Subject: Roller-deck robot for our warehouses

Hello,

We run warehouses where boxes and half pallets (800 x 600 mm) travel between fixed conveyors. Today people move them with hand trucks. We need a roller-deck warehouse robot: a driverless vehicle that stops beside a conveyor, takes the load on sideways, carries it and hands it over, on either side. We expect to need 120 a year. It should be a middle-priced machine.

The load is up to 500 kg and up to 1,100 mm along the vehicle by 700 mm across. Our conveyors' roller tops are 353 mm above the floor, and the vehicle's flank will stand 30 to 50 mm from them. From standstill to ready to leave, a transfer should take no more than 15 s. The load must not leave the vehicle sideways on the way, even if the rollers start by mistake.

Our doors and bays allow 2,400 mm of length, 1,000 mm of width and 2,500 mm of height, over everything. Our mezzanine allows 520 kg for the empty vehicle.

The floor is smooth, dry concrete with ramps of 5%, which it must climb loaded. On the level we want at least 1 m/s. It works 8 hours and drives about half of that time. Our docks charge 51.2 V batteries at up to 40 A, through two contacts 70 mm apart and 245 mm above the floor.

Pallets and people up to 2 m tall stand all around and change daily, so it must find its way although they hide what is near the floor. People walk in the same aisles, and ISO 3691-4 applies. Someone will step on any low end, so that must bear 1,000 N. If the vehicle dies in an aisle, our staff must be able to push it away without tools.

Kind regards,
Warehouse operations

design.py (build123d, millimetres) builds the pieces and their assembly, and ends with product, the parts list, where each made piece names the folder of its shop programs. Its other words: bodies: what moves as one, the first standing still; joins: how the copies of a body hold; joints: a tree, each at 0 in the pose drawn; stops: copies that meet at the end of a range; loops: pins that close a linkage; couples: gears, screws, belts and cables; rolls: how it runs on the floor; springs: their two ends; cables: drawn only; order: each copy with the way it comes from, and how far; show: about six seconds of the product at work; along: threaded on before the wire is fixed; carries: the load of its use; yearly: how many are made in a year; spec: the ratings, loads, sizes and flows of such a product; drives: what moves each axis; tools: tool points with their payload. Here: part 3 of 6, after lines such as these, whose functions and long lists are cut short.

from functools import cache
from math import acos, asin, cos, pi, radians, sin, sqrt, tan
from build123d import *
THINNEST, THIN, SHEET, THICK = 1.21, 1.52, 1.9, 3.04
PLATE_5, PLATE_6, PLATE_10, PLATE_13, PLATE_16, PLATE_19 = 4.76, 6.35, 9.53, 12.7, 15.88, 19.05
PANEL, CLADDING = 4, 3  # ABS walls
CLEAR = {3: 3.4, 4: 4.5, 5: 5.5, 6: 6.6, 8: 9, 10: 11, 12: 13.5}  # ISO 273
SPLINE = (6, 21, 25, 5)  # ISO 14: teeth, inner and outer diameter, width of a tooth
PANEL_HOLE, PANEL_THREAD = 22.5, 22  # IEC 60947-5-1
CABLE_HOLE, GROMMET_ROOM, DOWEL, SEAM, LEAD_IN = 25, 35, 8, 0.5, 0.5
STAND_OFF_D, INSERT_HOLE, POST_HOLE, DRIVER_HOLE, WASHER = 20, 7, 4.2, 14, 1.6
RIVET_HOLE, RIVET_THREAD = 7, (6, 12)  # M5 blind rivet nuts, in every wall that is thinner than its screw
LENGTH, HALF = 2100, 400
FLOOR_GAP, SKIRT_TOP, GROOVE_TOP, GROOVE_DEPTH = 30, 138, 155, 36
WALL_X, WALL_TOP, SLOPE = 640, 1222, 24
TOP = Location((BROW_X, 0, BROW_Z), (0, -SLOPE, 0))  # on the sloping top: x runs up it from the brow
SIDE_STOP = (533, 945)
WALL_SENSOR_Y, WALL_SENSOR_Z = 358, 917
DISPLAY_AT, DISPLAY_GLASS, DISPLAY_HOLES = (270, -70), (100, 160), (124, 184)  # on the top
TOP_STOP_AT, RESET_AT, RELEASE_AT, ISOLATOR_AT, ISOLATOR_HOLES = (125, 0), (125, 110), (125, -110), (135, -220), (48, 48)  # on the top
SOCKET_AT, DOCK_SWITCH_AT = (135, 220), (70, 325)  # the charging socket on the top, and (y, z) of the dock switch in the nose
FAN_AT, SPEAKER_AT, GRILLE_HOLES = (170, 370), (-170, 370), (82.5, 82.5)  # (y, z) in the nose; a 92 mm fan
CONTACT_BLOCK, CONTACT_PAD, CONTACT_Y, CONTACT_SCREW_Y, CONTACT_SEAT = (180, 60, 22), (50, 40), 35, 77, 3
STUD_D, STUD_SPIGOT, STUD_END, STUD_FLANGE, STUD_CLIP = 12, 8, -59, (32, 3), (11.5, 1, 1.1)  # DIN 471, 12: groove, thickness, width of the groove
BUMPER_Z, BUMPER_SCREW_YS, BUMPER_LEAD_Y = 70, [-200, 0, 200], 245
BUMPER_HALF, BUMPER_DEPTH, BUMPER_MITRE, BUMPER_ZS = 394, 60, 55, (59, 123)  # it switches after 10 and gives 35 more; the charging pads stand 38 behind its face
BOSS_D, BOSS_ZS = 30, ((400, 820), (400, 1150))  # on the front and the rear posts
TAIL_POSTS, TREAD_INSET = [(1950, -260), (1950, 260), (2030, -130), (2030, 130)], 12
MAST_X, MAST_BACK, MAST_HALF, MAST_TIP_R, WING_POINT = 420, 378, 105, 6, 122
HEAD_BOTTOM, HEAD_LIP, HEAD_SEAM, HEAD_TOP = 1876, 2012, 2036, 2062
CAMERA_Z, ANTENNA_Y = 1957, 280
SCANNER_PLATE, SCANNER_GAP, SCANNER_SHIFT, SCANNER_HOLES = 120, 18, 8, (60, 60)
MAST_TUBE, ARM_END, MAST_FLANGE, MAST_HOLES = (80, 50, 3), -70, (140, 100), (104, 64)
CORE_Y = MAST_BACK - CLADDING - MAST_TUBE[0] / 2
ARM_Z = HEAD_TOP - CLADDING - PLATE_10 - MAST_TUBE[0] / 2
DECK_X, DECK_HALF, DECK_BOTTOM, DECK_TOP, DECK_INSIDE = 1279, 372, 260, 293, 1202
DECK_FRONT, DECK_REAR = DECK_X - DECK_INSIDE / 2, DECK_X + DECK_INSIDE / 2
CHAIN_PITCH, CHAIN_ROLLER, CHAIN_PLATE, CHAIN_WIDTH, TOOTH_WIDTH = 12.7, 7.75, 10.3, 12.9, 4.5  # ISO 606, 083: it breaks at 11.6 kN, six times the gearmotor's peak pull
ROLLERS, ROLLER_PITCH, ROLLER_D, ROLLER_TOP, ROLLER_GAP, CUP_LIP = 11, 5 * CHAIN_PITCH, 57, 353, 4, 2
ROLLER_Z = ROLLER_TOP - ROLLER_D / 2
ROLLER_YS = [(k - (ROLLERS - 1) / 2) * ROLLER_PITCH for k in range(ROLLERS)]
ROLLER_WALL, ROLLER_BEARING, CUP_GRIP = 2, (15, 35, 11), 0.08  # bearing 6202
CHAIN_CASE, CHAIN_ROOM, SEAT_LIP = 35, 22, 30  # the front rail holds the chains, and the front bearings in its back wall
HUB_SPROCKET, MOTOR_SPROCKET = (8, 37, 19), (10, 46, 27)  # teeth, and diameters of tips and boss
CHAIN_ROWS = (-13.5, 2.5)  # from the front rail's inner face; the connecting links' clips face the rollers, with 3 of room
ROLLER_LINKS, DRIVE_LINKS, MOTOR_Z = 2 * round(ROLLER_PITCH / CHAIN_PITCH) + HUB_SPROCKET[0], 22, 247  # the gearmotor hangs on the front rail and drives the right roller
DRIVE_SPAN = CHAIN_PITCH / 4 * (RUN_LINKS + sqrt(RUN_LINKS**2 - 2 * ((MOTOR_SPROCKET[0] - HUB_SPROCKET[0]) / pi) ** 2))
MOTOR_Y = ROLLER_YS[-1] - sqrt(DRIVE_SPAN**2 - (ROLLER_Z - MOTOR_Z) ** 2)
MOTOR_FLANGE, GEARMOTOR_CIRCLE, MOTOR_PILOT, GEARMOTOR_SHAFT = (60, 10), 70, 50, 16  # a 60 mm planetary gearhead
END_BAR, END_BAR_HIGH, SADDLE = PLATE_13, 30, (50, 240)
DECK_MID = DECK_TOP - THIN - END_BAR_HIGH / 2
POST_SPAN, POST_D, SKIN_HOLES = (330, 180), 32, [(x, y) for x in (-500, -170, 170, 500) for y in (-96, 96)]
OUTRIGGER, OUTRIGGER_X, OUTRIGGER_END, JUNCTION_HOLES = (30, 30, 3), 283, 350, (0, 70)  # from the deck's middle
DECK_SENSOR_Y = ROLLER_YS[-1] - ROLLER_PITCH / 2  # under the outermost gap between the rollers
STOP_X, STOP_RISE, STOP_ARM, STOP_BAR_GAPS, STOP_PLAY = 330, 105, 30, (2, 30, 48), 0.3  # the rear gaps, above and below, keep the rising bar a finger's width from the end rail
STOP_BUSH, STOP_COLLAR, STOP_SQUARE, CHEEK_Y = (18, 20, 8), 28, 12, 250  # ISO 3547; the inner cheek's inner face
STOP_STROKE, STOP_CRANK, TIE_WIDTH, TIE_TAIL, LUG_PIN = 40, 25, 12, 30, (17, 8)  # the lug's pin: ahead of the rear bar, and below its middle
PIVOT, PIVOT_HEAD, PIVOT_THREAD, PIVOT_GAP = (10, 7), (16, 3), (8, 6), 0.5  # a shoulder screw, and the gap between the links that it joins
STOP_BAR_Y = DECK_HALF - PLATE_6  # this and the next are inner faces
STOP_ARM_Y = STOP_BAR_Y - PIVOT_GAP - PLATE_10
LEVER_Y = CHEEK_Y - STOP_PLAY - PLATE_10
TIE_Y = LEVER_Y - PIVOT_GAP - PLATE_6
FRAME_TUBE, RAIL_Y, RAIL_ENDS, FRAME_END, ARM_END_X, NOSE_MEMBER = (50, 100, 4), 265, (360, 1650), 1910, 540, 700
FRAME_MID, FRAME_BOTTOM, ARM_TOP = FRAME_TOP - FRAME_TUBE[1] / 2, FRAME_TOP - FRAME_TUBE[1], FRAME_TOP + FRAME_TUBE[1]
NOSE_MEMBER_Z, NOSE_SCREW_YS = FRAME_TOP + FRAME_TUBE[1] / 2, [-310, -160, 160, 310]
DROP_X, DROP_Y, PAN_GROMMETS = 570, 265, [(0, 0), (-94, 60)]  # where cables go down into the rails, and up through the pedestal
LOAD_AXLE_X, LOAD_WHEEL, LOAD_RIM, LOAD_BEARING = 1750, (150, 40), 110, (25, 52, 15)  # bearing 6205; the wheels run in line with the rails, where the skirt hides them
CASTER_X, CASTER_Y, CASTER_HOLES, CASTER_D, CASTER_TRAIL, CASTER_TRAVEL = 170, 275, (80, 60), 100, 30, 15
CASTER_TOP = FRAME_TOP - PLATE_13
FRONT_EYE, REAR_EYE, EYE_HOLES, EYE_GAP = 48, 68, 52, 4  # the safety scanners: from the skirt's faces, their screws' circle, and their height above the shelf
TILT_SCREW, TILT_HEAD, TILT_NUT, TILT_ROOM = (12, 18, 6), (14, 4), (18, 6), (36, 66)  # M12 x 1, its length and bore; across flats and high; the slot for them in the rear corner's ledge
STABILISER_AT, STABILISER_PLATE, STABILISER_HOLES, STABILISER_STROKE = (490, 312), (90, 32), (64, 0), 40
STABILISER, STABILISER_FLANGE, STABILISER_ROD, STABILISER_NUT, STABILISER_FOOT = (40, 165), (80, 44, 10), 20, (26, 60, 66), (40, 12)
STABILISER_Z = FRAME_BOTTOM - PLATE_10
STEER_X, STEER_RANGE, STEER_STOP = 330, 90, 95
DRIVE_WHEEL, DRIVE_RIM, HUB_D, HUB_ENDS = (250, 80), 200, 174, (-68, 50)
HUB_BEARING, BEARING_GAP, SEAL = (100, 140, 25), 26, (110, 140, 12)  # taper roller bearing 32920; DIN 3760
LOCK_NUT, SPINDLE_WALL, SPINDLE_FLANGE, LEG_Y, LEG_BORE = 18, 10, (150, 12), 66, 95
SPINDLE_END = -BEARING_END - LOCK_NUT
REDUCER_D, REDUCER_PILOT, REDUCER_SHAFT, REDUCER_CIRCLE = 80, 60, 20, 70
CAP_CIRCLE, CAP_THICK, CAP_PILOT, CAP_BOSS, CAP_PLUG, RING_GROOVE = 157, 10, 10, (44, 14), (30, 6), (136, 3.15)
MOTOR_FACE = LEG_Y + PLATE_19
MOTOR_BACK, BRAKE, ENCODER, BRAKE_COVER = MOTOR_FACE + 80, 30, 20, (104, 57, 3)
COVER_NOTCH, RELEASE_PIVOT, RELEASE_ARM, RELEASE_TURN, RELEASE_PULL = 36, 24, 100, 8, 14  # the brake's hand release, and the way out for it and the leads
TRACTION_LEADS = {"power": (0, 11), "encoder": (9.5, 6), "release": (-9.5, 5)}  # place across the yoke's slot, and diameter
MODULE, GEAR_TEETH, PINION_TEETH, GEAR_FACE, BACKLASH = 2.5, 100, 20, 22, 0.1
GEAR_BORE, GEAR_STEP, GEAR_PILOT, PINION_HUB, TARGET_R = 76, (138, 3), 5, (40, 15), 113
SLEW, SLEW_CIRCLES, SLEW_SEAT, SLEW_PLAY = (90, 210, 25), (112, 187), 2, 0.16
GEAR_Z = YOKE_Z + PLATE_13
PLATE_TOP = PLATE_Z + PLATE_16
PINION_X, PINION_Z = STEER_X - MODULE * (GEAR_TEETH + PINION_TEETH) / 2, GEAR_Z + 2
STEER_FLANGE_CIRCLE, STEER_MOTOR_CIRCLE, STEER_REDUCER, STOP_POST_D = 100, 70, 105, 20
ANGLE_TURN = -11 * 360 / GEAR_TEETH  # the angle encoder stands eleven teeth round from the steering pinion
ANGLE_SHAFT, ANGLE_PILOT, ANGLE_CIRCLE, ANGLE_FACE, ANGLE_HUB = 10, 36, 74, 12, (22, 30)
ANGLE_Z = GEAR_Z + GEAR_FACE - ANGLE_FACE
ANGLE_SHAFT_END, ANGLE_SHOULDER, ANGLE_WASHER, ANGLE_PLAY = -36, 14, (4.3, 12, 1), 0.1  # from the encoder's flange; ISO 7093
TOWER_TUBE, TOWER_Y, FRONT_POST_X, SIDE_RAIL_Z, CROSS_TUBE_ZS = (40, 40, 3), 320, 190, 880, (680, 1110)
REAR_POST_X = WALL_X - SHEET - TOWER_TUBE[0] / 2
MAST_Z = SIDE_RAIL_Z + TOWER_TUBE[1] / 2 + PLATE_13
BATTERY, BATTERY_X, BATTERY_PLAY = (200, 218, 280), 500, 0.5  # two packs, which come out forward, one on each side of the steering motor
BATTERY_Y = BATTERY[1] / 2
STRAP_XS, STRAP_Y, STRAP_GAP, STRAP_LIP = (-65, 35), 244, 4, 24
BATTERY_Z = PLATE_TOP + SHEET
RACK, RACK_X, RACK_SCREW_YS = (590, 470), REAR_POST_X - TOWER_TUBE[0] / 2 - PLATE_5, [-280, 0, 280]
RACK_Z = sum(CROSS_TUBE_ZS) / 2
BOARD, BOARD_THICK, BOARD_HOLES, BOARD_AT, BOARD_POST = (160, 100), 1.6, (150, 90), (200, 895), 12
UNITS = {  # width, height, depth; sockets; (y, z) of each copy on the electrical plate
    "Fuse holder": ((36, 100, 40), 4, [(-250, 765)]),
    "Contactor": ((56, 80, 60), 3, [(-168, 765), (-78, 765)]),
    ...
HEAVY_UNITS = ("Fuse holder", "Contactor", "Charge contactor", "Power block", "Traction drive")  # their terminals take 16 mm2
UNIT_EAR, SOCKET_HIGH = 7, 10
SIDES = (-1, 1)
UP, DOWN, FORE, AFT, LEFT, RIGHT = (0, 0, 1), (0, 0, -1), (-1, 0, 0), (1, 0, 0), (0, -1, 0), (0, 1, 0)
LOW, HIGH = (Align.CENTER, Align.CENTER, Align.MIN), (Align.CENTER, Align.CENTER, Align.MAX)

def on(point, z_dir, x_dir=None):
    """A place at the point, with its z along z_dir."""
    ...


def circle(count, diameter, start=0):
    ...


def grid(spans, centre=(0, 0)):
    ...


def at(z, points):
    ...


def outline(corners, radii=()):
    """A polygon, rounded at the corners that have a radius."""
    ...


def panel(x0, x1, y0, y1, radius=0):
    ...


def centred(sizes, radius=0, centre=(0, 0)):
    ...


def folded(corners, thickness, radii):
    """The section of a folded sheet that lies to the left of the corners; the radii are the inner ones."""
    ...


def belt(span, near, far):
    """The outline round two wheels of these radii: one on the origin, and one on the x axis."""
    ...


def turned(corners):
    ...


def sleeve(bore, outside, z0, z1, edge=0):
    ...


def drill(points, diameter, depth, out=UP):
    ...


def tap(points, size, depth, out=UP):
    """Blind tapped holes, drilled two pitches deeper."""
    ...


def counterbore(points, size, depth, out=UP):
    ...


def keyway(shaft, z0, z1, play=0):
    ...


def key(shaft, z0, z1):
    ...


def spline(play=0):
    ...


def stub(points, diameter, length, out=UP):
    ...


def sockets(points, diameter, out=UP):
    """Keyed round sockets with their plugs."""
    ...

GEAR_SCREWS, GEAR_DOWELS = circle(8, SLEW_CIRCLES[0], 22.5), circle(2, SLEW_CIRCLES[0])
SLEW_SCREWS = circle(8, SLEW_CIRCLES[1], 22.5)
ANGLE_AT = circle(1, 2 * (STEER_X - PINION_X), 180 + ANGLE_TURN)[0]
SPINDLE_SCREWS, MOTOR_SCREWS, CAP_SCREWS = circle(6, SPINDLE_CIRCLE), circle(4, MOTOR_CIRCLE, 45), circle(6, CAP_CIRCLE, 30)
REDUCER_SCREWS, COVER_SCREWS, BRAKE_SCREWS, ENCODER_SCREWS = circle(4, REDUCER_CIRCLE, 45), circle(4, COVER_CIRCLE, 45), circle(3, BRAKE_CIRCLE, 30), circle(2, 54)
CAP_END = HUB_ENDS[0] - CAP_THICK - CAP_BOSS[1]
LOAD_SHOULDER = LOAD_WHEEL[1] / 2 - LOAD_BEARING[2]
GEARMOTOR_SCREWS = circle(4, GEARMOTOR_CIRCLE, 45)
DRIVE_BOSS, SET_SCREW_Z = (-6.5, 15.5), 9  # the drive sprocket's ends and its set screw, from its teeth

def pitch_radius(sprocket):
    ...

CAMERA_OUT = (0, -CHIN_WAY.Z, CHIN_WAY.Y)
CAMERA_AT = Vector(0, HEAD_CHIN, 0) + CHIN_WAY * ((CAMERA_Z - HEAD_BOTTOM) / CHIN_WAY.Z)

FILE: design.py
# Battery tray, electrical plate, board and charging contacts


STRAP_EYE = BATTERY[2] + STRAP_GAP + STRAP_LIP - 9


def make_battery_tray():
    half = BATTERY[0] / 2 + BATTERY_PLAY + SHEET
    with BuildPart() as tray:
        extrude(Plane.XZ * folded([(-half, 25), (-half, 0), (half, 0), (half, 25)], SHEET, [2, 2]), STRAP_Y + 10, both=True)
        drill([(x, side * STRAP_Y, SHEET) for x in STRAP_XS for side in SIDES], CLEAR[6], SHEET)
        drill([(DROP_X - BATTERY_X, side * DROP_Y, SHEET) for side in SIDES], CABLE_HOLE + 15, SHEET)
    return tray.part

def make_battery_strap():
    """One half: two are screwed together by their lips, and each comes out on its own side of the traction cables."""
    side, high, foot = BATTERY[1] + BATTERY_PLAY, BATTERY[2] + STRAP_GAP, STRAP_Y + 10
    with BuildPart() as strap:
        extrude(Plane.YZ * folded([(-foot, 0), (-side, 0), (-side, high), (0, high), (0, high + STRAP_LIP)], SHEET, [2] * 3), 20, both=True)
        drill([(0, -STRAP_Y, SHEET)], CLEAR[6], SHEET)
        drill([(0, 0, STRAP_EYE)], CLEAR[6], SHEET, RIGHT)
    return strap.part


def unit_holes(name, centre=(0, 0)):
    wide, high, _ = UNITS[name][0]
    return [(centre[0] + side * (wide / 2 + UNIT_EAR), centre[1] + side * (high / 2 - 10)) for side in SIDES]


def on_rack(y, z):
    """From the vehicle's y and z to the plate's own x and y."""
    return (-y, z - RACK_Z)


UNIT_SCREWS = [hole for name, (_, _, places) in UNITS.items() for place in places for hole in unit_holes(name, on_rack(*place))]
RACK_SCREWS = [on_rack(y, z) for y in RACK_SCREW_YS for z in CROSS_TUBE_ZS]
BOARD_SCREWS = grid(BOARD_HOLES, on_rack(*BOARD_AT))


def make_electrical_plate():
    with BuildPart() as plate:
        extrude(centred(RACK, 8), -PLATE_5)
        drill(at(0, RACK_SCREWS), CLEAR[5], PLATE_5)
        drill(at(0, UNIT_SCREWS), 4, PLATE_5)
        drill(at(0, BOARD_SCREWS), POST_HOLE, PLATE_5)  # clinched stand-offs
    return plate.part


def make_io_board():
    with BuildPart() as board:
        extrude(centred(BOARD), BOARD_THICK)
        drill(at(BOARD_THICK, grid(BOARD_HOLES)), 3.2, BOARD_THICK)
    return board.part


def contact_seats():
    return [centred((CONTACT_PAD[0] + 0.4, CONTACT_PAD[1] + 0.4), 5.2, (side * CONTACT_Y, 0)) for side in SIDES]


def make_contact_block():
    thick = CONTACT_BLOCK[2]
    with BuildPart() as block:
        extrude(centred(CONTACT_BLOCK, 6), thick)
        for seat in contact_seats():
            extrude(Plane.XY.offset(thick) * seat, -CONTACT_SEAT, mode=Mode.SUBTRACT)
        drill(at(thick, grid((2 * CONTACT_Y, 0))), STUD_D + 0.2, thick)
        counterbore(at(thick, grid((2 * CONTACT_SCREW_Y, 0))), 5, thick)
    return block.part


def make_contact_pad():
    with BuildPart() as pad:
        extrude(centred(CONTACT_PAD, 5), PLATE_6)
        drill([(0, 0, PLATE_6)], STUD_SPIGOT, PLATE_6)
    return pad.part


PAD_Z = CONTACT_BLOCK[2] - CONTACT_SEAT
STUD_CLIP_Z = -FRAME_TUBE[0] - STUD_FLANGE[1] - 0.1 - STUD_CLIP[2]


def contact_stud_profile():
    """Its origin is on the nose member's front face."""
    r, spigot, groove = STUD_D / 2, STUD_SPIGOT / 2 - 0.03, STUD_CLIP[0] / 2
    return [(0, STUD_END), (r, STUD_END, LEAD_IN), (r, STUD_CLIP_Z), (groove, STUD_CLIP_Z), (groove, STUD_CLIP_Z + STUD_CLIP[2]), (r, STUD_CLIP_Z + STUD_CLIP[2]),
            (r, PAD_Z), (spigot, PAD_Z), (spigot, PAD_Z + PLATE_6, 0.3), (0, PAD_Z + PLATE_6)]


def make_contact_stud():
    """Brazed in its pad, it carries the current through the nose member; the lug is clamped on its end, metal on metal."""
    with BuildPart() as stud:
        add(turned(contact_stud_profile()))
        tap([(0, 0, STUD_END)], 6, 15, DOWN)
    return stud.part


def stud_sleeve_profile():
    bore, shank, flange, back = STUD_D / 2 + 0.1, CABLE_HOLE / 2 - 0.1, STUD_FLANGE[0] / 2, -FRAME_TUBE[0]
    return [(bore, back - STUD_FLANGE[1]), (flange, back - STUD_FLANGE[1]), (flange, back), (shank, back), (shank, 0, LEAD_IN), (bore, 0)]


def make_stud_sleeve():
    return turned(stud_sleeve_profile())


# Standard parts


@cache
def screw(standard, size, length):
    r = size / 2
    shank = [(0, -length), (r, -length, 0.12 * size if size < 5 else 0.6)]
    if standard == "ISO4762":
        head = {3: 5.5, 4: 7, 5: 8.5, 6: 10, 8: 13, 10: 16, 12: 18}[size] / 2
        corners, top = [(r, 0), (head, 0), (head, size, 0.1 * size), (0, size)], size
    elif standard == "ISO7380":
        head, top = {3: 5.7, 4: 7.6, 5: 9.5, 6: 10.5, 8: 14}[size] / 2, 0.55 * size
        corners = [(r, 0), (head, 0), (head, 0.15 * top), (0.9 * head, 0.4 * top), (0.42 * head, top), (0, top)]
    elif standard == "ISO10642":
        corners, top = [(r, -0.62 * size), (1.12 * size, 0), (0, 0)], 0
    else:
        corners, top = [(r, 0), (0, 0)], 0
    with BuildPart() as body:
        add(turned(shank + corners))
        with BuildSketch(Plane.XY.offset(top)):
            RegularPolygon(size * (0.38 if standard == "ISO4762" else 0.27), 6, major_radius=False)
        extrude(amount=-0.35 * size, mode=Mode.SUBTRACT)
    return body.part


def make_dowel():
    return turned(sleeve(0, DOWEL, 0, 20, 0.8))


def race_d(bearing):
    return bearing[0] + 0.32 * (bearing[1] - bearing[0])


def inner_ring(bearing):
    return turned(sleeve(bearing[0], race_d(bearing), 0, bearing[2]))


def outer_ring(bearing):
    return turned([(race_d(bearing) / 2, 0), (bearing[1] / 2, 0, 0.3), (bearing[1] / 2, bearing[2], 0.3), (race_d(bearing) / 2, bearing[2])])


def make_stud_clip():
    with BuildPart() as clip:
        add(turned(sleeve(STUD_CLIP[0], 16, 0, STUD_CLIP[1])))
        with Locations((7, 0)):
            Box(6, 2, 4, mode=Mode.SUBTRACT)
    return clip.part


LUG_PALM, LUG_REACH, LUG_WASHER = 2, 28, 1.5


def make_cable_lug():
    """Its barrel points along y."""
    with BuildPart() as lug:
        extrude(panel(-6, 6, -7, 14, [5, 5, 0, 0]), LUG_PALM)
        stub([(0, 12, 4.5)], 9, LUG_REACH - 12, RIGHT)
        drill([(0, 0, LUG_PALM)], 6.4, LUG_PALM)
    return lug.part


def make_lug_washer():
    """Conical, and drawn as it is pressed flat."""
    return turned(sleeve(6.4, 14, 0, LUG_WASHER))


def make_strap_nut():
    with BuildPart() as nut:
        with BuildSketch():
            RegularPolygon(5, 6, major_radius=False)
            Circle(3, mode=Mode.SUBTRACT)
        extrude(amount=5.2)
    return nut.part


def make_pivot_screw():
    (shoulder, long), (head, high), (size, reach) = PIVOT, PIVOT_HEAD, PIVOT_THREAD
    r = shoulder / 2 - 0.02
    with BuildPart() as body:
        add(turned([(0, -long - reach), (size / 2, -long - reach, 0.6), (size / 2, -long), (r, -long), (r, 0), (head / 2, 0), (head / 2, high, LEAD_IN), (0, high)]))
        with BuildSketch(Plane.XY.offset(high)):
            RegularPolygon(2, 6, major_radius=False)
        extrude(amount=-high, mode=Mode.SUBTRACT)
    return body.part


def make_lever_washer():
    return turned(sleeve(6.4, 18, 0, WASHER))


def make_slot_washer():
    return turned(sleeve(6.4, 12, 0, WASHER))


def make_angle_washer():
    return turned(sleeve(*ANGLE_WASHER[:2], 0, ANGLE_WASHER[2]))


def make_tilt_screw():
    """Three of them level a safety scanner, by up to 2 degrees each way; its own screws pass through them. The origin is under the head."""
    size, long, bore = TILT_SCREW
    with BuildPart() as body:
        with BuildSketch():
            RegularPolygon(TILT_HEAD[0] / 2, 6, major_radius=False)
            Circle(bore / 2, mode=Mode.SUBTRACT)
        extrude(amount=TILT_HEAD[1])
        add(turned([(bore / 2, 0), (bore / 2, -long), (size / 2, -long, 0.6), (size / 2, 0)]))
    return body.part


def make_tilt_nut():
    with BuildPart() as nut:
        with BuildSketch():
            RegularPolygon(TILT_NUT[0] / 2, 6, major_radius=False)
            Circle(TILT_SCREW[0] / 2, mode=Mode.SUBTRACT)
        extrude(amount=TILT_NUT[1])
    return nut.part


def make_rivet_nut():
    """Its small head sinks flush; the bulge that setting raises behind the wall is left off"""
    start, end = RIVET_THREAD
    return turned([(2.8, 0), (RIVET_HOLE / 2 + 0.02, 0), (RIVET_HOLE / 2 + 0.02, -end, LEAD_IN), (2.5, -end), (2.5, -start), (2.8, -start)])


def make_stop_bush():
    return turned(sleeve(STOP_BUSH[0], STOP_BUSH[1] + 0.04, 0, STOP_BUSH[2], 0.3))


def make_axle_spring():
    """It takes up the deck's welded length, and presses both bearings onto their shoulders; drawn as the ring that it fills"""
    return turned(sleeve(ROLLER_BEARING[0] + 0.4, 20, 0, ROLLER_GAP))


def make_strap_pad():
    """The strap squeezes it by a third."""
    with BuildPart() as pad:
        Box(30, BATTERY[1] - 40, 1.5 * STRAP_GAP, align=HIGH)
    return pad.part


def make_insert():
    return turned(sleeve(6, INSERT_HOLE, -12, 0))


def make_board_post():
    return turned(sleeve(3, POST_HOLE, 0, BOARD_POST))


def make_panel_nut():
    with BuildPart() as nut:
        with BuildSketch():
            RegularPolygon(13.5, 6, major_radius=False, rotation=30)
            Circle(PANEL_THREAD / 2, mode=Mode.SUBTRACT)
        extrude(amount=-5)
    return nut.part


def grommet(wall):
    hole = CABLE_HOLE / 2
    return turned([(hole - 3, 2), (hole + 3, 2), (hole + 3, 0), (hole, 0), (hole, -wall), (hole + 1.5, -wall), (hole, -wall - 2), (hole - 3, -wall - 2)])


# Bought running gear


def tyre(wheel, rim):
    with BuildPart() as band:
        revolve(Plane.XZ * panel(rim / 2, wheel[0] / 2, -wheel[1] / 2, wheel[1] / 2, [0, 6, 6, 0]), Axis.Z)
    return band.part


def make_bearing_cone():
    """With its rollers; the large end is at z = 25."""
    return turned([(HUB_BEARING[0] / 2, 0, 1), (60, 0), (65, HUB_BEARING[2]), (HUB_BEARING[0] / 2, HUB_BEARING[2], 1)])


def make_bearing_cup():
    return turned([(60.1, 0), (HUB_BEARING[1] / 2, 0, 1), (HUB_BEARING[1] / 2, HUB_BEARING[2] - 3), (64.5, HUB_BEARING[2] - 3)])


def make_lock_nut():
    """It lies deep in the hub, so all is done from its face: a pin spanner sets it, and two screws lock it."""
    with BuildPart() as nut:
        add(turned([(HUB_BEARING[0] / 2, 0), (65, 0, 1), (65, LOCK_NUT - 5), (60, LOCK_NUT), (HUB_BEARING[0] / 2, LOCK_NUT)]))
        drill(at(0, circle(4, 115)), 8, 8, DOWN)
        with BuildSketch(), Locations(circle(2, 115, 45)):
            RegularPolygon(2, 6, major_radius=False)
        extrude(amount=4, mode=Mode.SUBTRACT)
    return nut.part


def make_hub_seal():
    shaft, bore, wide = SEAL[0] / 2, SEAL[1] / 2, SEAL[2]
    return turned([(bore, 0), (bore, wide), (shaft + 2, wide), (shaft, 4), (shaft + 2, 2), (shaft + 5, wide - 3), (bore - 3, wide - 3), (bore - 3, 0)])


def make_cap_seal():
    with BuildPart() as ring:
        Torus((135 + 2.5) / 2, 2.5 / 2)
    return ring.part


def make_cap_plug():
    r, deep = CAP_PLUG[0] / 2 + 0.1, CAP_PLUG[1]
    return turned([(0, 0), (r, 0), (r, deep, LEAD_IN), (r - 2, deep), (r - 2, 2), (0, 2)])


REDUCER_FACE, TRACTION_SHAFT, REAR_SHAFT = SPINDLE_END + SPINDLE_WALL, 19, 12
CARRIER = 25  # radius of a reducer's planet carrier


def reducer_bore(shaft, face, middle, back):
    """The room in a reducer's case for its carrier and its input, from the output face back."""
    return [(15.1, back), (15.1, middle + 0.2), (CARRIER + 0.1, middle + 0.2), (CARRIER + 0.1, face + 7.9), (shaft / 2 + 0.1, face + 7.9)]


def reducer_output(shaft, end, face, middle):
    return turned([(0, end), (shaft / 2 - 0.01, end, LEAD_IN), (shaft / 2 - 0.01, face + 8), (CARRIER, face + 8), (CARRIER, middle), (0, middle)])


def reducer_input(middle, back, shaft, shaft_end):
    with BuildPart() as socket:
        add(turned([(0, middle + 0.2), (15, middle + 0.2), (15, back), (shaft / 2, back, LEAD_IN), (shaft / 2, shaft_end - 0.2), (0, shaft_end - 0.2)]))
        keyway(shaft, shaft_end, back)
    return socket.part


def make_traction_reducer():
    face, back = REDUCER_FACE, LEG_Y + 8
    with BuildPart() as case:
        add(turned([(SPLINE[2] / 2 + 0.1, face - 3), (REDUCER_PILOT / 2 - 0.01, face - 3, LEAD_IN), (REDUCER_PILOT / 2 - 0.01, face), (REDUCER_D / 2, face, 1), (REDUCER_D / 2, back, 1), *reducer_bore(SPLINE[2], face, 10, back)]))
        drill(at(face, REDUCER_SCREWS), 6, 14, DOWN)
    return case.part


def make_traction_output():
    """Under the brake's 180 Nm, the spline's flanks bear 62 MPa."""
    with BuildPart() as shaft:
        add(reducer_output(SPLINE[2], SPINDLE_END, REDUCER_FACE, 10))
        extrude(Plane.XY.offset(CAP_END) * spline(0.04), SPINDLE_END - CAP_END, dir=UP)
    return shaft.part


def make_traction_input():
    return reducer_input(10, LEG_Y + 8, TRACTION_SHAFT, MOTOR_FACE - 40)


TERMINAL_BOX, POWER_SOCKET = (28, 72), (0, 76, 50)  # from the motor's face; an M23 plug carries power and brake
BRAKE_LEAD, ENCODER_SOCKET = (10, 37, 7.5), (0, 20, 11.5)  # from their own feet


def make_traction_motor():
    long = MOTOR_BACK - MOTOR_FACE
    with BuildPart() as motor:
        extrude(centred((130, 130), 14), 12)
        Cylinder(62, long, align=LOW)
        Cylinder(LEG_BORE / 2 - 0.02, 3, align=HIGH)
        extrude(Plane.XY.offset(TERMINAL_BOX[0]) * panel(-24, 24, 50, POWER_SOCKET[1], 4), TERMINAL_BOX[1] - TERMINAL_BOX[0])
        add(turned([(0, -3), (TRACTION_SHAFT / 2 + 0.1, -3), (TRACTION_SHAFT / 2 + 0.1, 13.8), (35.3, 13.8), (35.3, long - 15.8), (REAR_SHAFT / 2 + 0.1, long - 15.8), (REAR_SHAFT / 2 + 0.1, long), (0, long)]), mode=Mode.SUBTRACT)
        drill(at(12, MOTOR_SCREWS), CLEAR[8], 12)
        drill(at(long, COVER_SCREWS + BRAKE_SCREWS), 4, 10)
        sockets([POWER_SOCKET], 26, RIGHT)
    return motor.part


def make_traction_rotor():
    long = MOTOR_BACK - MOTOR_FACE
    end = long + BRAKE + ENCODER - 4
    with BuildPart() as rotor:
        add(turned([(0, -40), (TRACTION_SHAFT / 2, -40, LEAD_IN), (TRACTION_SHAFT / 2, 14), (35, 14), (35, long - 16), (REAR_SHAFT / 2, long - 16), (REAR_SHAFT / 2, end, LEAD_IN), (0, end)]))
        key(TRACTION_SHAFT, -38, -13)
        key(REAR_SHAFT, long + 2, long + 12)
        key(REAR_SHAFT, end - 11, end - 1)
    return rotor.part


def make_brake_magnet():
    """An arm on it takes the sheath of the release cable."""
    x, d = TRACTION_LEADS["release"]
    with BuildPart() as magnet:
        add(turned([(8, 0), (40, 0), (40, BRAKE, 1), (8, BRAKE), (8, 10.2), (29, 10.2), (29, 2.8), (8, 2.8)]))
        extrude(panel(x - 6, x + 6, 32, RELEASE_ARM + 7, [0, 0, 4, 4]), 4)
        drill([(x, RELEASE_ARM, 4)], d, 4)
        sockets([BRAKE_LEAD], 9, RIGHT)
        for side in SIDES:
            drill([(side * 40, 0, RELEASE_PIVOT)], 6.1, 6, (side, 0, 0))
        drill(at(BRAKE, BRAKE_SCREWS), CLEAR[4], BRAKE)
        drill(at(BRAKE, ENCODER_SCREWS), 3, 8)
    return magnet.part


def make_brake_lever():
    """A bow over the magnet, which draws the armature off the disc; its origin is between its pivots."""
    x = TRACTION_LEADS["release"][0]
    with BuildPart() as lever:
        with BuildSketch():
            Circle(46)
            Circle(41.5, mode=Mode.SUBTRACT)
            add(panel(-50, 50, -50, -5), mode=Mode.SUBTRACT)
        extrude(amount=4, both=True)
        extrude(panel(x - 5, x + 5, 42, RELEASE_ARM + 6, [0, 0, 4, 4]), 2, both=True)
        for side in SIDES:
            stub([(side * 34.1, 0, 0)], 6, 9, (side, 0, 0))
    return lever.part


def make_brake_disc():
    with BuildPart() as disc:
        add(turned(sleeve(REAR_SHAFT + 0.02, 57, 3, 10)))
        keyway(REAR_SHAFT, 3, 10)
    return disc.part


def make_encoder_case():
    with BuildPart() as case:
        add(turned([(8, 0), (31, 0), (31, 3), (22, 3), (22, ENCODER, 1), (0, ENCODER), (0, ENCODER - 2.8), (18, ENCODER - 2.8), (18, 3.8), (8, 3.8)]))
        drill(at(3, ENCODER_SCREWS), CLEAR[3], 3)
        sockets([ENCODER_SOCKET], 13, RIGHT)
    return case.part


def make_encoder_disc():
    """Its hollow shaft slides on, and a key drives it."""
    bore = REAR_SHAFT / 2 + 0.01
    with BuildPart() as disc:
        add(turned([(bore, 4), (17.8, 4), (17.8, 6), (10, 6), (10, ENCODER - 3), (bore, ENCODER - 3)]))
        keyway(REAR_SHAFT, 4, ENCODER - 3)
    return disc.part


def make_cable_bush():
    """It grips the traction cables in the slewing ring, so that their twist doesn't reach the plugs."""
    with BuildPart() as bush:
        add(turned(sleeve(0, SLEW[0] + 0.4, 0, 15, 1)))
        for x, d in TRACTION_LEADS.values():
            drill([(-x, 0, 15)], d, 15)
    return bush.part


def slew_race(gap):
    """The V of the crossed rollers."""
    middle = sum(SLEW_CIRCLES) / 4 - 4 + gap
    return [(middle, 0), (middle, 8.5), (middle + 4, 12.5), (middle, 16.5), (middle, SLEW[2])]


def make_slewing_inner():
    with BuildPart() as ring:
        add(turned([(SLEW[0] / 2, 0, LEAD_IN), *slew_race(0), (SLEW[0] / 2, SLEW[2])]))
        drill(at(SLEW[2], GEAR_SCREWS), CLEAR[8], SLEW[2])
        drill(at(SLEW[2], GEAR_SCREWS), 14, 11)
    return ring.part


def make_slewing_outer():
    with BuildPart() as ring:
        add(turned([*slew_race(0.1), (SLEW[1] / 2, SLEW[2], LEAD_IN), (SLEW[1] / 2, 0)]))
        drill(at(SLEW[2], SLEW_SCREWS), 8, SLEW[2])
    return ring.part


STEER_NOSE = PINION_Z + GEAR_FACE + PINION_HUB[1] + 1 - PLATE_TOP
STEER_MOTOR_SCREWS, STEER_SOCKETS = circle(4, STEER_MOTOR_CIRCLE, 45), [(0, -12, 120), (0, 12, 120)]


def make_steering_reducer():
    """Its origin is on the face of its flange."""
    with BuildPart() as case:
        add(turned([(REDUCER_SHAFT / 2 + 0.1, STEER_NOSE), (REDUCER_PILOT / 2 - 0.01, STEER_NOSE, 1), (REDUCER_PILOT / 2 - 0.01, 0), (REDUCER_D / 2, 0), (REDUCER_D / 2, STEER_REDUCER, 1),
                    (25.05, STEER_REDUCER), (25.05, STEER_REDUCER - 4), *reducer_bore(REDUCER_SHAFT, 0, 55, STEER_REDUCER - 4)]))
        with BuildSketch():
            RectangleRounded(90, 90, 8)
            Circle(CARRIER + 5, mode=Mode.SUBTRACT)
        extrude(amount=10)
        drill(at(10, circle(4, STEER_FLANGE_CIRCLE, 45)), CLEAR[6], 10)
        drill(at(STEER_REDUCER, STEER_MOTOR_SCREWS), 5, 12)
    return case.part


def make_steering_output():
    end = PINION_Z - PLATE_TOP
    with BuildPart() as shaft:
        add(reducer_output(REDUCER_SHAFT, end, 0, 55))
        key(REDUCER_SHAFT, end + 2, end + 34)
    return shaft.part


def make_steering_input():
    return reducer_input(55, STEER_REDUCER - 6, 14, STEER_REDUCER - 30)


def make_steering_motor():
    with BuildPart() as motor:
        extrude(centred((62, 62), 6), 8)
        Cylinder(29, 120, align=LOW)
        Cylinder(25, 3, align=HIGH)
        add(turned([(0, -3), (7.1, -3), (7.1, 11.8), (16.3, 11.8), (16.3, 85.2), (0, 85.2)]), mode=Mode.SUBTRACT)
        drill(at(8, STEER_MOTOR_SCREWS), CLEAR[5], 8)
        sockets(STEER_SOCKETS, 14)
    return motor.part


def make_steering_rotor():
    with BuildPart() as rotor:
        add(turned([(0, -30), (7, -30, LEAD_IN), (7, 12), (16, 12), (16, 85), (0, 85)]))
        key(14, -28, -8)
    return rotor.part


ANGLE_SOCKET = (28, 0, 32)


def make_angle_encoder():
    """Its origin is on the face of its flange."""
    shaft = ANGLE_SHOULDER / 2 + 0.1
    with BuildPart() as case:
        extrude(centred((66, 66), 6), 6)
        Cylinder(29, 50, align=LOW)
        Cylinder(ANGLE_PILOT / 2 - 0.01, 5, align=HIGH)
        add(turned([(0, -5), (shaft, -5), (shaft, 7.8), (15.2, 7.8), (15.2, 20.2), (0, 20.2)]), mode=Mode.SUBTRACT)
        drill(at(6, circle(4, ANGLE_CIRCLE, 45)), CLEAR[5], 6)
        sockets([ANGLE_SOCKET], 13, AFT)
    return case.part


def make_angle_shaft():
    r, end, shoulder = ANGLE_SHAFT / 2 - 0.01, ANGLE_SHAFT_END, ANGLE_Z + ANGLE_FACE + ANGLE_HUB[1] - PLATE_TOP
    with BuildPart() as shaft:
        add(turned([(0, end), (r, end, LEAD_IN), (r, shoulder), (ANGLE_SHOULDER / 2, shoulder), (ANGLE_SHOULDER / 2, 8), (15, 8), (15, 20), (0, 20)]))
        key(ANGLE_SHAFT, end + 2, end + 22)
        drill([(0, 0, end)], 4, 12, DOWN)
    return shaft.part


SWITCH_GAP, SWITCH_LENGTH = 2, 55
SWITCH_Z = GEAR_Z + GEAR_FACE + 6 + SWITCH_GAP
SWITCH_NUT = PLATE_TOP - SWITCH_Z


def make_limit_switch():
    """Its origin is its sensing face; the lock nut bears on the drive plate."""
    with BuildPart() as switch:
        Cylinder(6, SWITCH_LENGTH, align=LOW)
        with BuildSketch(Plane.XY.offset(SWITCH_NUT)):
            RegularPolygon(8.5, 6, major_radius=False)
        extrude(amount=4)
    return switch.part


CASTER_SEAT = 128 - CASTER_TOP  # the spring's lower seat, from the top of the plate


def make_caster_plate():
    guide = CASTER_SEAT + CASTER_TRAVEL
    with BuildPart() as plate:
        extrude(centred((CASTER_HOLES[0] + 20, CASTER_HOLES[1] + 20), 8), -6)
        Cylinder(18, -guide, align=HIGH)
        with Locations((0, 0, guide)):
            Box(16.2, 16.2, 30, align=LOW, mode=Mode.SUBTRACT)
        with Locations((0, 0, guide + 12)):
            Box(22.2, 22.2, 5 + CASTER_TRAVEL, align=LOW, mode=Mode.SUBTRACT)
        drill(at(0, grid(CASTER_HOLES)), CLEAR[8], 6)
    return plate.part


def make_caster_slide():
    with BuildPart() as slide:
        add(turned([(0, CASTER_SEAT), (30, CASTER_SEAT), (30, CASTER_SEAT - 7), (8, CASTER_SEAT - 7), (8, CASTER_SEAT - 17.2), (13, CASTER_SEAT - 17.2), (13, CASTER_SEAT - 21), (0, CASTER_SEAT - 21)]))
        with Locations((0, 0, CASTER_SEAT)):
            Box(16, 16, CASTER_TRAVEL + 12, align=LOW)
        with Locations((0, 0, CASTER_SEAT + CASTER_TRAVEL + 12)):
            Box(22, 22, 4, align=LOW)
    return slide.part


def make_caster_spring():
    return turned(sleeve(38, 50, 0, -6 - CASTER_SEAT))


def make_caster_fork():
    crown, axle = CASTER_SEAT - 7.1, CASTER_D / 2 - CASTER_TOP
    with BuildPart() as fork:
        add(turned([(8.1, crown), (30, crown), (30, crown - 10), (8.1, crown - 10)]))
        for side in SIDES:
            leg = outline([(-20, crown - 4), (20, crown - 4), (CASTER_TRAIL + 14, axle - 12), (CASTER_TRAIL - 12, axle - 12)], [0, 0, 8, 8])
            extrude(Plane.XZ.offset(side * 21) * leg, 2, both=True)
        with Locations(on((CASTER_TRAIL, 0, axle), RIGHT)):
            Cylinder(6, 50)
    return fork.part


def make_caster_wheel():
    with BuildPart() as wheel:
        revolve(Plane.XZ * outline([(6.05, -18.8), (12, -18.8), (14, -16), (CASTER_D / 2, -16), (CASTER_D / 2, 16), (14, 16), (12, 18.8), (6.05, 18.8)], [0, 0, 0, 6, 6]), Axis.Z)
    return wheel.part


def make_stabiliser():
    """Its origin is on its flange's upper face."""
    (case, high), (nut, back, front), (*flange, thick), rod = STABILISER, STABILISER_NUT, STABILISER_FLANGE, STABILISER_ROD / 2 + 0.05
    with BuildPart() as body:
        extrude(centred(flange, 8), -thick)
        add(turned([(0, 0), (case / 2, 0), (case / 2, high, 2), (0, high)]))
        add(turned([(0, -thick), (rod, -thick), (rod, back - STABILISER_STROKE), (nut / 2 + 0.1, back - STABILISER_STROKE), (nut / 2 + 0.1, front), (0, front)]), mode=Mode.SUBTRACT)
        drill(at(0, grid(STABILISER_HOLES)), 6, thick)
        sockets([(0, 0, high)], 13)
    return body.part


def make_stabiliser_rod():
    """For a transfer it runs down until its foot meets the floor, and so carries the support out to under the outer rollers."""
    (nut, back, front), (foot, thick), r, sole = STABILISER_NUT, STABILISER_FOOT, STABILISER_ROD / 2, FLOOR_GAP - STABILISER_Z
    return turned([(0, sole), (foot / 2, sole, 2), (foot / 2, sole + thick, 2), (r, sole + thick), (r, back), (nut / 2, back), (nut / 2, front), (0, front)])


GEARMOTOR, GEARMOTOR_SOCKET = (58, 200), (-28, 0, 175)


def make_roller_motor():
    shaft = GEARMOTOR_SHAFT / 2 + 0.1
    with BuildPart() as motor:
        extrude(centred((MOTOR_FLANGE[0],) * 2, 4), MOTOR_FLANGE[1])
        Cylinder(GEARMOTOR[0] / 2, GEARMOTOR[1], align=LOW)
        Cylinder(MOTOR_PILOT / 2, 4, align=HIGH)
        add(turned([(0, -4), (shaft, -4), (shaft, 7.8), (20.2, 7.8), (20.2, 40.2), (0, 40.2)]), mode=Mode.SUBTRACT)
        drill(at(MOTOR_FLANGE[1], GEARMOTOR_SCREWS), CLEAR[5], MOTOR_FLANGE[1])
        sockets([GEARMOTOR_SOCKET], 16, FORE)
    return motor.part


def make_roller_motor_shaft():
    end = CHAIN_ROWS[0] + DRIVE_BOSS[0] - PLATE_6
    with BuildPart() as shaft:
        add(turned([(0, end), (GEARMOTOR_SHAFT / 2 - 0.01, end, LEAD_IN), (GEARMOTOR_SHAFT / 2 - 0.01, 8), (20, 8), (20, 40), (0, 40)]))
        key(GEARMOTOR_SHAFT, end + 1, end + 21)
    return shaft.part


def chain(span, *sprockets):
    """Two rows of link plates round two sprockets, with the rollers of the free runs."""
    near, far = map(pitch_radius, sprockets)
    lean = asin((near - far) / span)
    runs = [k * CHAIN_PITCH for k in range(2, round(span / CHAIN_PITCH) - 1)]
    with BuildPart() as loop:
        for side in SIDES:
            with BuildSketch(Plane.XY.offset(side * (TOOTH_WIDTH / 2 + 0.2))):
                add(belt(span, near + CHAIN_PLATE / 2, far + CHAIN_PLATE / 2))
                add(belt(span, near - CHAIN_PLATE / 2, far - CHAIN_PLATE / 2), mode=Mode.SUBTRACT)
            extrude(amount=side * 3)
        with Locations([(near * sin(lean) + run * cos(lean), side * (near * cos(lean) - run * sin(lean))) for side in SIDES for run in runs]):
            Cylinder(CHAIN_ROLLER / 2, TOOTH_WIDTH + 1)
            Cylinder(2, CHAIN_WIDTH)
    return loop.part


def make_roller_chain():
    return chain(ROLLER_PITCH, HUB_SPROCKET, HUB_SPROCKET)


def make_drive_chain():
    return chain(DRIVE_SPAN, MOTOR_SPROCKET, HUB_SPROCKET)


# The actuator of a load stop has its origin on the rear pin, with x along its rod and z along the pins.
LUG_X, LUG_Z = DECK_REAR - END_BAR - LUG_PIN[0], DECK_MID - LUG_PIN[1]
TIE_X, TIE_Z = DECK_X + STOP_CRANK, DECK_MID - STOP_CRANK
ACTUATOR_WAY = Vector(TIE_X + STOP_X + TIE_TAIL - LUG_X, 0, TIE_Z - LUG_Z)
ACTUATOR, ACTUATOR_ROD, ACTUATOR_NUT = (32, 16, 160), 14, (20, 90, 96)  # diameters, and where case and nut begin and end


def actuator_eye(x, toward):
    with BuildPart(mode=Mode.PRIVATE) as eye:
        with BuildSketch():
            with Locations((x, 0)):
                Circle(9)
                Circle(PIVOT[0] / 2, mode=Mode.SUBTRACT)
            add(centred((12, 12), 0, (x + toward * 12, 0)))
        extrude(amount=PLATE_6 / 2, both=True)
    return eye.part


def make_stop_actuator():
    (case, start, end), (nut, back, front), rod = ACTUATOR, ACTUATOR_NUT, ACTUATOR_ROD / 2 + 0.05
    with BuildPart() as body:
        with Locations(on((0, 0, 0), AFT)):
            add(turned([(0, start), (case / 2, start, 2), (case / 2, end, 2), (rod, end), (rod, front + STOP_STROKE), (nut / 2 + 0.1, front + STOP_STROKE), (nut / 2 + 0.1, back), (0, back)]))
        add(actuator_eye(0, 1))
    return body.part


def make_actuator_rod():
    """The rod only rests on its nut; the two are drawn as one"""
    (nut, back, front), r, eye = ACTUATOR_NUT, ACTUATOR_ROD / 2, ACTUATOR_WAY.length
    with BuildPart() as rod:
        with Locations(on((0, 0, 0), AFT)):
            add(turned([(0, back), (nut / 2, back), (nut / 2, front), (r, front), (r, eye - 14), (0, eye - 14)]))
        add(actuator_eye(eye, -1))
    return rod.part


# Bought electrics


def battery_terminals():
    """Plus, minus and two CAN sockets, on the front face."""
    return [(-BATTERY[0] / 2, y, BATTERY[2] - below) for y, below in ((-70, 35), (70, 35), (-25, 70), (25, 70))]


def make_battery():
    """It is drawn out by the handle in front, and carried by the grip in its top."""
    grip = (sum(STRAP_XS) / 2, 0)
    with BuildPart() as battery:
        Box(*BATTERY, align=LOW)
        fillet(battery.edges(), 6)
        with BuildSketch(Plane.XY.offset(BATTERY[2] / 2)):
            add(centred((80, 130), 14, (-BATTERY[0] / 2, 0)))
            add(centred((60, 110), 6, (-BATTERY[0] / 2, 0)), mode=Mode.SUBTRACT)
        extrude(amount=18)
        extrude(Plane.XY.offset(BATTERY[2]) * centred((58, 110), 8, grip), -36, mode=Mode.SUBTRACT)
        extrude(Plane.XY.offset(BATTERY[2]) * centred((16, 112), 0, grip), -10)
        sockets(battery_terminals(), 20, FORE)
    return battery.part


def unit_sockets(name):
    (wide, high, deep), count, _ = UNITS[name]
    columns = 1 if count < 5 else 2 if count < 13 else 3
    rows = -(-count // columns)
    return [((k % columns - (columns - 1) / 2) * wide / columns, (k // columns - (rows - 1) / 2) * (high - 10) / rows, deep) for k in range(count)]


def make_unit(name):
    """A control unit on a flanged base, with cooling ribs along its sides and its sockets in front."""
    wide, high, deep = UNITS[name][0]
    with BuildPart() as unit:
        extrude(centred((wide + 4 * UNIT_EAR, high), 3), 3)
        extrude(centred((wide, high), 3), deep)
        if wide > 60:
            with Locations([(side * wide / 2, 0, z) for side in SIDES for z in range(10, deep - 5, 7)]):
                Box(8, high + 2, 3, mode=Mode.SUBTRACT)
        drill(at(3, unit_holes(name)), CLEAR[4], 3)
        sockets(unit_sockets(name), 18 if name in HEAVY_UNITS else 13)
    return unit.part


def panel_device(front, depth):
    """What shows in front of a panel, on a barrel that a nut holds."""
    return turned([(0, -depth), (PANEL_THREAD / 2, -depth, 1), (PANEL_THREAD / 2, 0), *front])


def dome(radius, high):
    """The corners of a low dome, as three points of its arc."""
    sphere = (radius**2 + high**2) / (2 * high)
    middle = acos(1 - high / sphere) / 2
    return (radius, 0), (sphere * sin(middle), high - sphere + sphere * cos(middle)), (0, high)

def domed(front, depth, radius, base, high):
    with BuildPart() as device:
        add(panel_device([*front, (0, base)], depth))
        with BuildSketch(Plane.XZ):
            with BuildLine():
                arc = [(r, base + z) for r, z in dome(radius, high)]
                ThreePointArc(*arc)
                Polyline(arc[2], (0, base), arc[0])
            make_face()
        revolve(axis=Axis.Z)
    return device.part


BUTTON_DEPTH, SENSOR_DEPTH, CAMERA_DEPTH, ANTENNA_DEPTH = 40, 40, 30, 10


def make_stop_button():
    return domed([(29, 0), (29, 4, 1), (18, 4), (18, 11, 1), (13, 11), (13, 24), (20, 24, 1), (20, 31)], BUTTON_DEPTH, 20, 31, 8)


def make_reset_button():
    return panel_device([(15, 0), (15, 8, 1), (12, 8), (12, 7), (0, 7)], BUTTON_DEPTH)


RELEASE_DEPTH, RELEASE_NIPPLE = 50, -44


def make_release_handle():
    end, sheath = RELEASE_NIPPLE + 4 + RELEASE_PULL, TRACTION_LEADS["release"][1] / 2
    with BuildPart() as body:
        add(panel_device([(15, 0), (15, 8, 1), (0, 8)], RELEASE_DEPTH))
        add(turned([(0, -RELEASE_DEPTH), (sheath, -RELEASE_DEPTH), (sheath, RELEASE_NIPPLE), (6.1, RELEASE_NIPPLE), (6.1, end), (4.05, end), (4.05, 8), (0, 8)]), mode=Mode.SUBTRACT)
    return body.part


def make_release_knob():
    """Pulled, it frees the traction brake; a twist locks it there."""
    return turned([(0, RELEASE_NIPPLE), (6, RELEASE_NIPPLE), (6, RELEASE_NIPPLE + 4), (4, RELEASE_NIPPLE + 4), (4, 9), (8, 9), (8, 24), (20, 28, 1), (20, 38, 3), (0, 38)])


def make_wall_sensor():
    return panel_device([(29, 0), (29, 20, 2), (24, 20), (24, 19), (0, 19)], SENSOR_DEPTH)


def make_charging_socket():
    """Touch-proof, under a cap."""
    return panel_device([(20, 0), (20, 4, 1), (17, 4), (17, 18, 2), (0, 18)], BUTTON_DEPTH)


def make_dock_switch():
    """Only the dock's coded magnet closes it."""
    return panel_device([(15, 0), (15, 18, 2), (0, 18)], SENSOR_DEPTH)


def make_camera():
    return domed([(30, 0), (30, 2), (28.5, 2)], CAMERA_DEPTH, 28.5, 2, 23)


def make_antenna():
    return domed([(29, 0), (29, 3)], ANTENNA_DEPTH, 29, 3, 25)


def make_navigation_scanner():
    """A ribbed body with the turning head on top; its origin is on the centre line."""
    wide, high = 84, 120
    with BuildPart() as scanner:
        with BuildSketch():
            with Locations((SCANNER_SHIFT, 0)):
                RectangleRounded(wide, wide, 8)
                with PolarLocations(wide / 2, 4), GridLocations(1, 17, 1, 4):
                    Rectangle(3, 5, mode=Mode.SUBTRACT)
        extrude(amount=high)
        with Locations((-SCANNER_SHIFT, 0, high)):
            add(turned([(0, 0), (21, 0), (21, 43, 2), (0, 43)]))
        stub([(SCANNER_SHIFT + wide / 2 - 2, y, high - 10) for y in (-26, 26)], 12, 5, AFT)
        stub([(0, 0, 0)], 20, PLATE_10 + SCANNER_GAP, DOWN)
        drill(at(0, grid(SCANNER_HOLES, (SCANNER_SHIFT, 0))), 5, 10, DOWN)
    return scanner.part


EYE_SOCKET = (38, 0, 18)


def make_safety_scanner():
    """The scan lies 50.5 above its foot, between the skirt's shoulder and the covers; its socket is at +x."""
    with BuildPart() as scanner:
        add(turned([(0, 0), (38, 0, 1), (38, 36, 3), (27, 36), (31, 66), (31, 80, 3), (0, 80)]))
        sockets([(EYE_SOCKET[0] - 2, 0, EYE_SOCKET[2])], 15, AFT)
        drill(at(0, circle(3, EYE_HOLES)), 5, 10, DOWN)
    return scanner.part


def make_deck_sensor():
    """Its beam, 2 mm across, passes the 6.5 mm gap between two rollers; its origin is under the outrigger."""
    with BuildPart() as sensor:
        Cylinder(6, OUTRIGGER[1] + 1, align=LOW)
        with BuildSketch():
            RegularPolygon(8.5, 6, major_radius=False)
        extrude(amount=-16)
    return sensor.part


JUNCTION, JUNCTION_PITCH = (120, 90, 18), 40
JUNCTION_PORTS = [(x, side * JUNCTION[1] / 2, -JUNCTION[2] / 2) for side in SIDES for x in (-JUNCTION_PITCH, 0, JUNCTION_PITCH)]


def make_junction_box():
    with BuildPart() as box:
        extrude(centred(JUNCTION, 6), -JUNCTION[2])
        for port in JUNCTION_PORTS:
            sockets([port], 13, RIGHT if port[1] > 0 else LEFT)
        sockets([(0, 0, -JUNCTION[2])], 18, DOWN)
        drill(at(0, grid(JUNCTION_HOLES)), CLEAR[5], JUNCTION[2])
    return box.part


def behind_panel(holes, deep, margin=16):
    """A case that lies behind a panel, with four tapped holes in its face."""
    with BuildPart() as case:
        extrude(centred((holes[0] + margin, holes[1] + margin), 5), -deep)
        drill(at(0, grid(holes)), 4, 9)
    return case.part


def make_display():
    with BuildPart() as display:
        add(behind_panel(DISPLAY_HOLES, 30))
        extrude(centred(DISPLAY_GLASS, 4), PANEL)
        sockets([(0, 0, -30)], 13, DOWN)
    return display.part


ISOLATOR_SOCKETS = [(0, -16, -45), (0, 16, -45)]


def make_isolator():
    with BuildPart() as switch:
        add(behind_panel(ISOLATOR_HOLES, 45))
        Cylinder(20, PANEL + 4, align=LOW)
        extrude(centred((38, 10), 3), PANEL + 20)
        sockets(ISOLATOR_SOCKETS, 20, DOWN)
    return switch.part


def make_fan():
    with BuildPart() as fan:
        add(behind_panel(GRILLE_HOLES, 25, 9.5))
        drill([(0, 0, 0)], 88, 25)
        with Locations((0, 0, -25)):
            Cylinder(18, 22, align=LOW)
            Box(90, 6, 3, align=LOW)
            Box(6, 90, 3, align=LOW)
        with PolarLocations(29, 7), Locations(Location((0, 0, -12), (35, 0, 0))):
            Box(26, 20, 1.5)
    return fan.part


def make_speaker():
    with BuildPart() as speaker:
        add(behind_panel(GRILLE_HOLES, 10, 9.5))
        add(turned([(0, -10), (42, -10), (22, -28), (22, -40), (0, -40)]))
        add(turned([(0, 0), (40, 0), (12, -18), (0, -14)]), mode=Mode.SUBTRACT)
    return speaker.part


def make_bumper():
    """A foam cushion on its aluminium carrier, across the whole front; y points down, and z away from the skirt."""
    low, high = BUMPER_ZS
    half = [(BUMPER_HALF, 0), (BUMPER_HALF, BUMPER_DEPTH - BUMPER_MITRE), (BUMPER_HALF - BUMPER_MITRE, BUMPER_DEPTH)]
    with BuildPart() as bumper:
        extrude(Plane.YZ * panel(BUMPER_Z - high, BUMPER_Z - low, 0, BUMPER_DEPTH, [0, 0, 16, 16]), BUMPER_HALF, both=True)
        extrude(Plane.XZ * outline(half + [(-x, z) for x, z in half[::-1]]), high, both=True, mode=Mode.INTERSECT)
        drill([(y, 0, 0) for y in BUMPER_SCREW_YS], 5, 9, DOWN)
        stub([(BUMPER_LEAD_Y, 0, 0)], 12, 6, DOWN)
    return bumper.part


# Where things stand

ORIGIN = Location()
STEERING, PINION = Pos(STEER_X, 0, 0), Location((PINION_X, 0, 0), (0, 0, 180 / PINION_TEETH))
ANGLE_ENCODER = STEERING * Location((*ANGLE_AT, 0), (0, 0, ANGLE_TURN))
ANGLE_PINION = ANGLE_ENCODER * Rot(0, 0, 180 / PINION_TEETH)
WHEEL = on((STEER_X, 0, DRIVE_WHEEL[0] / 2), RIGHT, FORE)
MOTOR_END = WHEEL * Pos(0, 0, MOTOR_BACK)
HUB_BEARINGS = [WHEEL * on((0, 0, side * BEARING_GAP / 2), (0, 0, side)) for side in SIDES]
LOAD_AXLES = [on((LOAD_AXLE_X, side * RAIL_Y, LOAD_WHEEL[0] / 2), (0, side, 0)) for side in SIDES]
LOAD_BEARINGS = [axle * on((0, 0, side * LOAD_SHOULDER), (0, 0, side)) for axle in LOAD_AXLES for side in SIDES]
CASTERS = [Pos(CASTER_X, side * CASTER_Y, CASTER_TOP) for side in SIDES]
STABILISERS = [Location((STABILISER_AT[0], side * STABILISER_AT[1], STABILISER_Z), (0, 0, 180 * (side < 0))) for side in SIDES]
GEARMOTOR_AT = on((DECK_FRONT + PLATE_6, MOTOR_Y, MOTOR_Z), AFT)
DRIVE_SPROCKET = on((DECK_FRONT + CHAIN_ROWS[0], MOTOR_Y, MOTOR_Z), AFT)
FRONT_RAIL, REAR_RAIL = on((DECK_FRONT, 0, ROLLER_Z), AFT), on((DECK_REAR, 0, ROLLER_Z), FORE, LEFT)
ROLLER_FRONTS = [on((DECK_FRONT, y, ROLLER_Z), AFT) for y in ROLLER_YS]
ROLLER_REARS = [on((DECK_REAR - ROLLER_GAP, y, ROLLER_Z), FORE) for y in ROLLER_YS]
ROLLER_BEARINGS = [*[front * Pos(0, 0, -CHAIN_ROOM - ROLLER_BEARING[2]) for front in ROLLER_FRONTS], *ROLLER_REARS]
ROLLER_AXLES = [REAR_RAIL * Pos(-y, 0) for y in ROLLER_YS]
STOP_PIVOTS = [(side, end) for side in SIDES for end in SIDES]  # left front, left rear, right front, right rear
STOP_SPINDLES = [on((DECK_X + end * STOP_X, side * CHEEK_Y, DECK_MID), (0, side, 0), FORE) for side, end in STOP_PIVOTS]
STOP_ARMS = [spindle * Pos(0, 0, STOP_ARM_Y - CHEEK_Y) for spindle in STOP_SPINDLES]
STOP_CHEEKS = [on((DECK_X + end * STOP_X, side * y, DECK_MID), (0, side, 0), (end, 0, 0)) for side, end in STOP_PIVOTS for y in (CHEEK_Y, OUTRIGGER_END - PLATE_10)]
STOP_LEVERS = [on((DECK_X + end * STOP_X, side * LEVER_Y, DECK_MID), (0, side, 0), (1, 0, -1)) for side, end in STOP_PIVOTS]
LOAD_STOPS = [on((DECK_X, side * STOP_BAR_Y, DECK_MID), (0, side, 0)) for side in SIDES]
TIE_RODS = [on((TIE_X, side * TIE_Y, TIE_Z), (0, side, 0)) for side in SIDES]
ACTUATORS = [on((LUG_X, side * (TIE_Y - PIVOT_GAP - PLATE_6 / 2), LUG_Z), (0, side, 0), tuple(ACTUATOR_WAY)) for side in SIDES]
ACTUATOR_LUGS = [on((LUG_X, side * (TIE_Y - 2 * PIVOT_GAP - PLATE_6 - PLATE_10 / 2), LUG_Z), (0, side, 0)) for side in SIDES]
DECK_POSTS = grid(POST_SPAN, (DECK_X, 0))
OUTRIGGER_UNDER = DECK_MID - OUTRIGGER[1] / 2
DECK_SENSORS = [Pos(DECK_X + end * OUTRIGGER_X, side * DECK_SENSOR_Y, OUTRIGGER_UNDER) for side, end in STOP_PIVOTS]
BATTERIES = [Pos(BATTERY_X, side * BATTERY_Y, BATTERY_Z) for side in SIDES]
STRAPS = [Location((BATTERY_X + x, 0, BATTERY_Z), (0, 0, turn)) for x in STRAP_XS for turn in (0, 180)]
TAIL = Location((LENGTH, 0, 0), (0, 0, 180))
SKIRT_SIDES = [Location((LENGTH / 2, side * HALF, 0), (0, 0, -90 * side)) for side in SIDES]
EYES = [end * Location((eye, eye - HALF, FRAME_BOTTOM + EYE_GAP), (0, 0, 45)) for end, eye in ((ORIGIN, FRONT_EYE), (TAIL, REAR_EYE))]
COVER_BOSSES = [on((x, side * (TOWER_Y + TOWER_TUBE[0] / 2), z), (0, -side, 0)) for side in SIDES for x, zs in zip((FRONT_POST_X, REAR_POST_X), BOSS_ZS) for z in zs]
TAIL_BOSSES = [on((x, y, FRAME_BOTTOM), DOWN) for x, y in TAIL_POSTS]
RACK_AT = on((RACK_X, 0, RACK_Z), FORE, LEFT)
BOARD_PLACE = RACK_AT * Pos(*on_rack(*BOARD_AT), BOARD_POST - PLATE_5)
MAST, MAST_FOOT = Pos(MAST_X, 0, 0), Pos(MAST_X, CORE_Y, MAST_Z)
ARM_TOP_Z = ARM_Z + MAST_TUBE[0] / 2
STOP_BUTTONS = [*[on((SIDE_STOP[0], side * HALF, SIDE_STOP[1]), (0, side, 0)) for side in SIDES], TOP * Pos(*TOP_STOP_AT)]
WALL_SENSORS = [on((WALL_X, side * WALL_SENSOR_Y, WALL_SENSOR_Z), AFT) for side in SIDES]
RESET, RELEASE = TOP * Pos(*RESET_AT), TOP * Pos(*RELEASE_AT)
CHARGING_SOCKET, DOCK_SWITCH = TOP * Pos(*SOCKET_AT), on((0, *DOCK_SWITCH_AT), FORE)
CAMERA, ANTENNA = on(CAMERA_AT + (MAST_X, 0, HEAD_BOTTOM), CAMERA_OUT), Pos(MAST_X, ANTENNA_Y, HEAD_TOP)
PANEL_NUTS = [place * Pos(0, 0, -wall) for places, wall in ((STOP_BUTTONS, PANEL), (WALL_SENSORS, SHEET), ([CAMERA, ANTENNA], CLADDING), ([RESET, RELEASE, CHARGING_SOCKET, DOCK_SWITCH], PANEL)) for place in places]
DISPLAY, ISOLATOR = TOP * Pos(*DISPLAY_AT, -PANEL), TOP * Pos(*ISOLATOR_AT, -PANEL)
FAN, SPEAKER, CONTACTS = on((PANEL, *FAN_AT), FORE), on((PANEL, *SPEAKER_AT), FORE), on((PANEL, 0, NOSE_MEMBER_Z), FORE)
STUDS = [CONTACTS * Pos(side * CONTACT_Y, 0) for side in SIDES]
